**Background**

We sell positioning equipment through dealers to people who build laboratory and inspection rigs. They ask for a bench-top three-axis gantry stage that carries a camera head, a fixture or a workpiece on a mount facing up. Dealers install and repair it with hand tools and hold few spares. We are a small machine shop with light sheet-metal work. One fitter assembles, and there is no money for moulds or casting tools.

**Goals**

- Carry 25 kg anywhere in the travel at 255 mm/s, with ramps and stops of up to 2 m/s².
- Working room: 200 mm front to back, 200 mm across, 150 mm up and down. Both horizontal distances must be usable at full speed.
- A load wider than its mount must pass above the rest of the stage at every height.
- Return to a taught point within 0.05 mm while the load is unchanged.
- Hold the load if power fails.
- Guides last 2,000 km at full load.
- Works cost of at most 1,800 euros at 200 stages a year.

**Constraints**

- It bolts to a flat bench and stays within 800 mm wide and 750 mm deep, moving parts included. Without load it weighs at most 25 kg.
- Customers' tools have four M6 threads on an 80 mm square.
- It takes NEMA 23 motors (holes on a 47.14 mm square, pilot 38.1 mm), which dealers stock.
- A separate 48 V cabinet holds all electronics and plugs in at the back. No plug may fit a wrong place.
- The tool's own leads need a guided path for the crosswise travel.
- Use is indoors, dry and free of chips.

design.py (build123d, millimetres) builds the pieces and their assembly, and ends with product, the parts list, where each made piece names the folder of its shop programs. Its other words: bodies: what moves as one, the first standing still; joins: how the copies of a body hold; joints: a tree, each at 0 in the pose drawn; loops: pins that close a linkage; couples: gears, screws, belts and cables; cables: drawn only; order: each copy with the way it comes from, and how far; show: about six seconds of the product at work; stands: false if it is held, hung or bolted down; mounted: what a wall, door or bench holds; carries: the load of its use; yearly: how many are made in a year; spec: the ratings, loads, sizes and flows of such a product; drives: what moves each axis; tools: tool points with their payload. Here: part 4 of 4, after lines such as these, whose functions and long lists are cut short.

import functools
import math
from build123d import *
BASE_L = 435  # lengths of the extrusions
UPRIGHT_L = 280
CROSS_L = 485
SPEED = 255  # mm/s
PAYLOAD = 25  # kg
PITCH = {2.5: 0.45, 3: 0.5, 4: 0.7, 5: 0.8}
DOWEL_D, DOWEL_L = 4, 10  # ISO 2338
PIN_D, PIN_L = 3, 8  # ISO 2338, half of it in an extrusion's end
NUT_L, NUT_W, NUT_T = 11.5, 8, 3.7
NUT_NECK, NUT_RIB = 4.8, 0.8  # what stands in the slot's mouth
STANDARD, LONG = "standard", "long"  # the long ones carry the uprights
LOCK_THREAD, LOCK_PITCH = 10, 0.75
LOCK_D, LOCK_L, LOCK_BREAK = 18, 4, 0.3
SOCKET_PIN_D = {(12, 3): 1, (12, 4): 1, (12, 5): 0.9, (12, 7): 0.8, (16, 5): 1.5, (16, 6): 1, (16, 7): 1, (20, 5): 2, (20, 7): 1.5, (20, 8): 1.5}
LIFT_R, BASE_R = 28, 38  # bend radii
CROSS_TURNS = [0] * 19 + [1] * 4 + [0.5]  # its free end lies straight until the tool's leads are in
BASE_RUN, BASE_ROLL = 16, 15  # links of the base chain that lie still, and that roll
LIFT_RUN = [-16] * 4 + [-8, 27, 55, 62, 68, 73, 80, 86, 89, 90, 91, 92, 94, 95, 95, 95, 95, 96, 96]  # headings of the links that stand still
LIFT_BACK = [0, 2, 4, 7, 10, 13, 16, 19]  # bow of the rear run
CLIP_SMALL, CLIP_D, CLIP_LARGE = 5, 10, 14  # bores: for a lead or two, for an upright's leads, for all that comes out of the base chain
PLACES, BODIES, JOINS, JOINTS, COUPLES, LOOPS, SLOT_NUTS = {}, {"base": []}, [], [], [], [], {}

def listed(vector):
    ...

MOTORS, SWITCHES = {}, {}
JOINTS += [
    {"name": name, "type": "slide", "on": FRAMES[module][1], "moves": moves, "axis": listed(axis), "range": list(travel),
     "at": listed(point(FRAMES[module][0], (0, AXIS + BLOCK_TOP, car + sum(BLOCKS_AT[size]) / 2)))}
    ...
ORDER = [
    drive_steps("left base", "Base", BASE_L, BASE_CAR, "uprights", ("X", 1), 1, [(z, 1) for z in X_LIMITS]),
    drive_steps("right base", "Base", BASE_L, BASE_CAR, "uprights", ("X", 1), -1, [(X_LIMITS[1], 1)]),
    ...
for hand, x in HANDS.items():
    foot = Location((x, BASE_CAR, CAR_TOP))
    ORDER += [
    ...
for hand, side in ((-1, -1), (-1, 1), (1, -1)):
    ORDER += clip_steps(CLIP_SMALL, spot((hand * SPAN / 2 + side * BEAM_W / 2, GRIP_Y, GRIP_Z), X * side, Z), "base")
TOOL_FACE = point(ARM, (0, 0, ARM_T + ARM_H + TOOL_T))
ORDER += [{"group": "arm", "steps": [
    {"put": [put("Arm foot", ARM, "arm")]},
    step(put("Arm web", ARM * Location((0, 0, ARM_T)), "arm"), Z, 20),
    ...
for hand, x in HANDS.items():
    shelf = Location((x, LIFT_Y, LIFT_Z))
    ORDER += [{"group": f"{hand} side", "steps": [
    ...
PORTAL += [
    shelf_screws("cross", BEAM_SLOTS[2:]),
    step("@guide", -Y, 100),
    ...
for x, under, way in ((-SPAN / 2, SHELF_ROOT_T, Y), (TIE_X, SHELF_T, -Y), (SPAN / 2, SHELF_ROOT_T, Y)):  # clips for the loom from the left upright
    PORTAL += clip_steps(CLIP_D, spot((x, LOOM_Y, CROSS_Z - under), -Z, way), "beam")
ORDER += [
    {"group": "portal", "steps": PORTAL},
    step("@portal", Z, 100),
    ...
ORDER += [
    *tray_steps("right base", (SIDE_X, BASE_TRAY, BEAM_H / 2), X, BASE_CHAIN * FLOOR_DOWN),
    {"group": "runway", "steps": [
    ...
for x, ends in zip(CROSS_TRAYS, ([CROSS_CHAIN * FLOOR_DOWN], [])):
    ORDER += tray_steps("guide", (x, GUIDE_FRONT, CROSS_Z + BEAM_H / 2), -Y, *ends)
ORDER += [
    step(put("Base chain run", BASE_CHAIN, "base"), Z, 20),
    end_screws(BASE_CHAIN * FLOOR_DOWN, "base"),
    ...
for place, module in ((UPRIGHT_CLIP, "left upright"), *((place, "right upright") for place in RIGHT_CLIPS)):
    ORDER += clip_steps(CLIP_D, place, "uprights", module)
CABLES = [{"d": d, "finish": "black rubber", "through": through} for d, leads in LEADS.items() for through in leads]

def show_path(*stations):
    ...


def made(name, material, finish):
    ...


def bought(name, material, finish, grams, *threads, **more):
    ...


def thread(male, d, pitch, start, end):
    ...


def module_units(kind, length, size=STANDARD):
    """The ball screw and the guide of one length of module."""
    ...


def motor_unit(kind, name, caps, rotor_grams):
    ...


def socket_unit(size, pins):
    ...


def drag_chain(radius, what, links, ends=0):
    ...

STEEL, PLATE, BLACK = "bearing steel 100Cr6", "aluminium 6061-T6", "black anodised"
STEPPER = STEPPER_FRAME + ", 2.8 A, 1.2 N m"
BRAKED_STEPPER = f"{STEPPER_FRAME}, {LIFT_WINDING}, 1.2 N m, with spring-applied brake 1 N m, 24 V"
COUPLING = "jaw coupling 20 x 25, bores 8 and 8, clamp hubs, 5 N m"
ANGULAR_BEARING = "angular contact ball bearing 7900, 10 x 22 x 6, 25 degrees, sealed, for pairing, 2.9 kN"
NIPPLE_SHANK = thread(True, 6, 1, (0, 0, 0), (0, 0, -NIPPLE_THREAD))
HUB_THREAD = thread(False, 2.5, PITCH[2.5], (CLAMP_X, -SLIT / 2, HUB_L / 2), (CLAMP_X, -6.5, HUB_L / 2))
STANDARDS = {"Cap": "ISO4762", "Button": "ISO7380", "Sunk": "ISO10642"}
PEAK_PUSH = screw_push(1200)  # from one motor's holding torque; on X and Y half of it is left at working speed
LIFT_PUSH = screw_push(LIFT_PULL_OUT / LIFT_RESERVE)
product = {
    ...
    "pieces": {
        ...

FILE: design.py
        **made("Chain holder", "mild steel S235", "black paint"),
        **made("Socket bracket", "mild steel S235", "black paint"),
        **made("Left socket bracket", "mild steel S235", "black paint"),
        **module_units("Base", BASE_L, LONG),
        **module_units("Lift", UPRIGHT_L),
        **module_units("Cross", CROSS_L),
        **motor_unit("Motor", STEPPER, "aluminium", 182),
        **motor_unit("Lift motor", BRAKED_STEPPER, "black paint", 212),
        "Brake magnet": bought(BRAKED_STEPPER, "steel C45", "zinc steel", 190),
        "Brake coil": bought(BRAKED_STEPPER, "copper", "copper", 45),
        "Brake cover": bought(BRAKED_STEPPER, "aluminium A380", "black paint", 55),
        "Coupling motor hub": bought(COUPLING, "aluminium 7075-T6", "aluminium", 7, HUB_THREAD),
        "Coupling screw hub": bought(COUPLING, "aluminium 7075-T6", "aluminium", 7, HUB_THREAD),
        "Coupling spider": bought(COUPLING, "TPU", "#c8202e plastic", 1.5),
        "Fixed bearing outer": bought(ANGULAR_BEARING, STEEL, "steel", 6.5),
        "Fixed bearing inner": bought(ANGULAR_BEARING, STEEL, "steel", 2.5),
        "Shim ring": bought("shim ring 10 x 16 x 1, steel, DIN 988", "steel strip, cold rolled", "steel", 0.96),
        "Far bearing outer": {"bought": "BEARING 698"},
        "Far bearing inner": {"bought": "BEARING 698"},
        "Lock nut": bought("bearing lock nut DIN 981 KM0, M10 x 0.75, with locking patch", "steel C45", "blackened steel", 4,
                           thread(False, LOCK_THREAD, LOCK_PITCH, (0, 0, 0), (0, 0, LOCK_L))),
        "Circlip": bought("shaft circlip DIN 471 8 x 0.8, groove 7.6 x 0.9", "spring steel", "blackened steel", 0.24, flexible=True),
        "Grease nipple": bought("flush grease nipple M6, DIN 3405 A", "brass C360", "brass", 1.6, NIPPLE_SHANK),
        "Angled grease nipple": bought("flush grease nipple M6, DIN 3405 B, 45 degrees", "brass C360", "brass", 3, NIPPLE_SHANK),
        "Dowel": {"bought": f"ISO2338 {DOWEL_D}x{DOWEL_L}"},
        "Plate dowel": {"bought": f"ISO2338 {PIN_D}x{PIN_L}"},
        "Limit switch": bought("inductive proximity switch 28 x 17 x 8, 4 mm range, NPN, normally closed, 24 V, 15 mA", "PBT-GF30",
                               "black plastic", 8),
        **{piece: entry for size, pins in SOCKET_PIN_D for piece, entry in socket_unit(size, pins).items()},
        "Cross chain": drag_chain(LIFT_R, f"{len(CROSS_TURNS)} links with both end brackets", len(CROSS_TURNS), 2),
        "Base chain run": drag_chain(BASE_R, f"{BASE_RUN} links with end bracket", BASE_RUN, 1),
        "Base chain link": drag_chain(BASE_R, "one link", 1),
        "Lift chain run": drag_chain(LIFT_R, f"{len(LIFT_RUN)} links with locking end bracket", len(LIFT_RUN), 1),
        "Lift chain back": drag_chain(LIFT_R, f"{len(LIFT_BACK)} links", len(LIFT_BACK)),
        "Chain link": drag_chain(LIFT_R, "one link", 1),
        "Chain end": drag_chain(f"{LIFT_R} or R{BASE_R}", "end bracket", 0, 1),
        **{f"Cable clip {d}": bought(f"nylon P-clip {d} mm, 10 wide, M4, black", "PA6", "black plastic", 0.35 + 0.05 * d, flexible=True)
           for d in (CLIP_SMALL, CLIP_D, CLIP_LARGE)},
        "Washer M4": {"bought": "ISO7089 M4", "finish": "stainless steel"},
        "Nut M4": {"bought": "ISO4032 M4", "finish": "stainless steel"},
        "Clinch nut M3": {"bought": "CLINCH M3", "finish": "stainless steel"},  # of the hardened stainless grade, which holds in 304 too
        **{f"Slot nut M{d}": bought(f"T-slot nut for profile, slot 5, M{d}, drop-in with ball, steel", "mild steel S235", "zinc steel", grams,
                                    thread(False, d, PITCH[d], (0, 0, NUT_RIB), (0, 0, -NUT_T)))
           for d, grams in ((4, 2.4), (5, 2.2))},
        **{name: {"bought": f"{STANDARDS[name.split()[0]]} {name.split()[2]}", "finish": "stainless steel"} for name in PLACES if " screw M" in name},
    },
    "bodies": BODIES,
    "joins": JOINS,
    "joints": JOINTS,
    "couples": COUPLES,
    "loops": LOOPS,
    "drives": [  # each entry is one motor; X and Z have two each
        {"joint": joint, "by": MOTORS[module], "rated": LIFT_PUSH if joint == "Z" else PEAK_PUSH / 2, "peak": PEAK_PUSH, "speed": SPEED,
         "brake": joint == "Z"}
        for joint, module in (("X", "left base"), ("X", "right base"), ("Z", "left upright"), ("Z", "right upright"), ("Y", "cross"))
    ],
    "tools": [{"on": "Tool plate-1", "at": listed(TOOL_FACE), "payload_kg": PAYLOAD}],
    "carries": [{"on": ["Tool plate-1"], "newtons": round(PAYLOAD * 9.81)}],
    "stands": False,
    "mounted": ["Base extrusion-1", "Base extrusion-2"],  # bolted to the user's table by their lower slots
    "cables": CABLES,
    "order": ORDER,
    "show": show_path((-100, -190, 70, 1.2), (-100, -190, -70, 0.8), (-100, -190, 40, 0.5), (140, 110, 40, 1.5), (140, 110, -70, 0.7),
                      (140, 110, 20, 0.5), (0, 0, 0, 1)),
    "spec": {"grams": 18000, "volts": 48, "mates": [["Motor plate-1", "NEMA 23"]]},
}
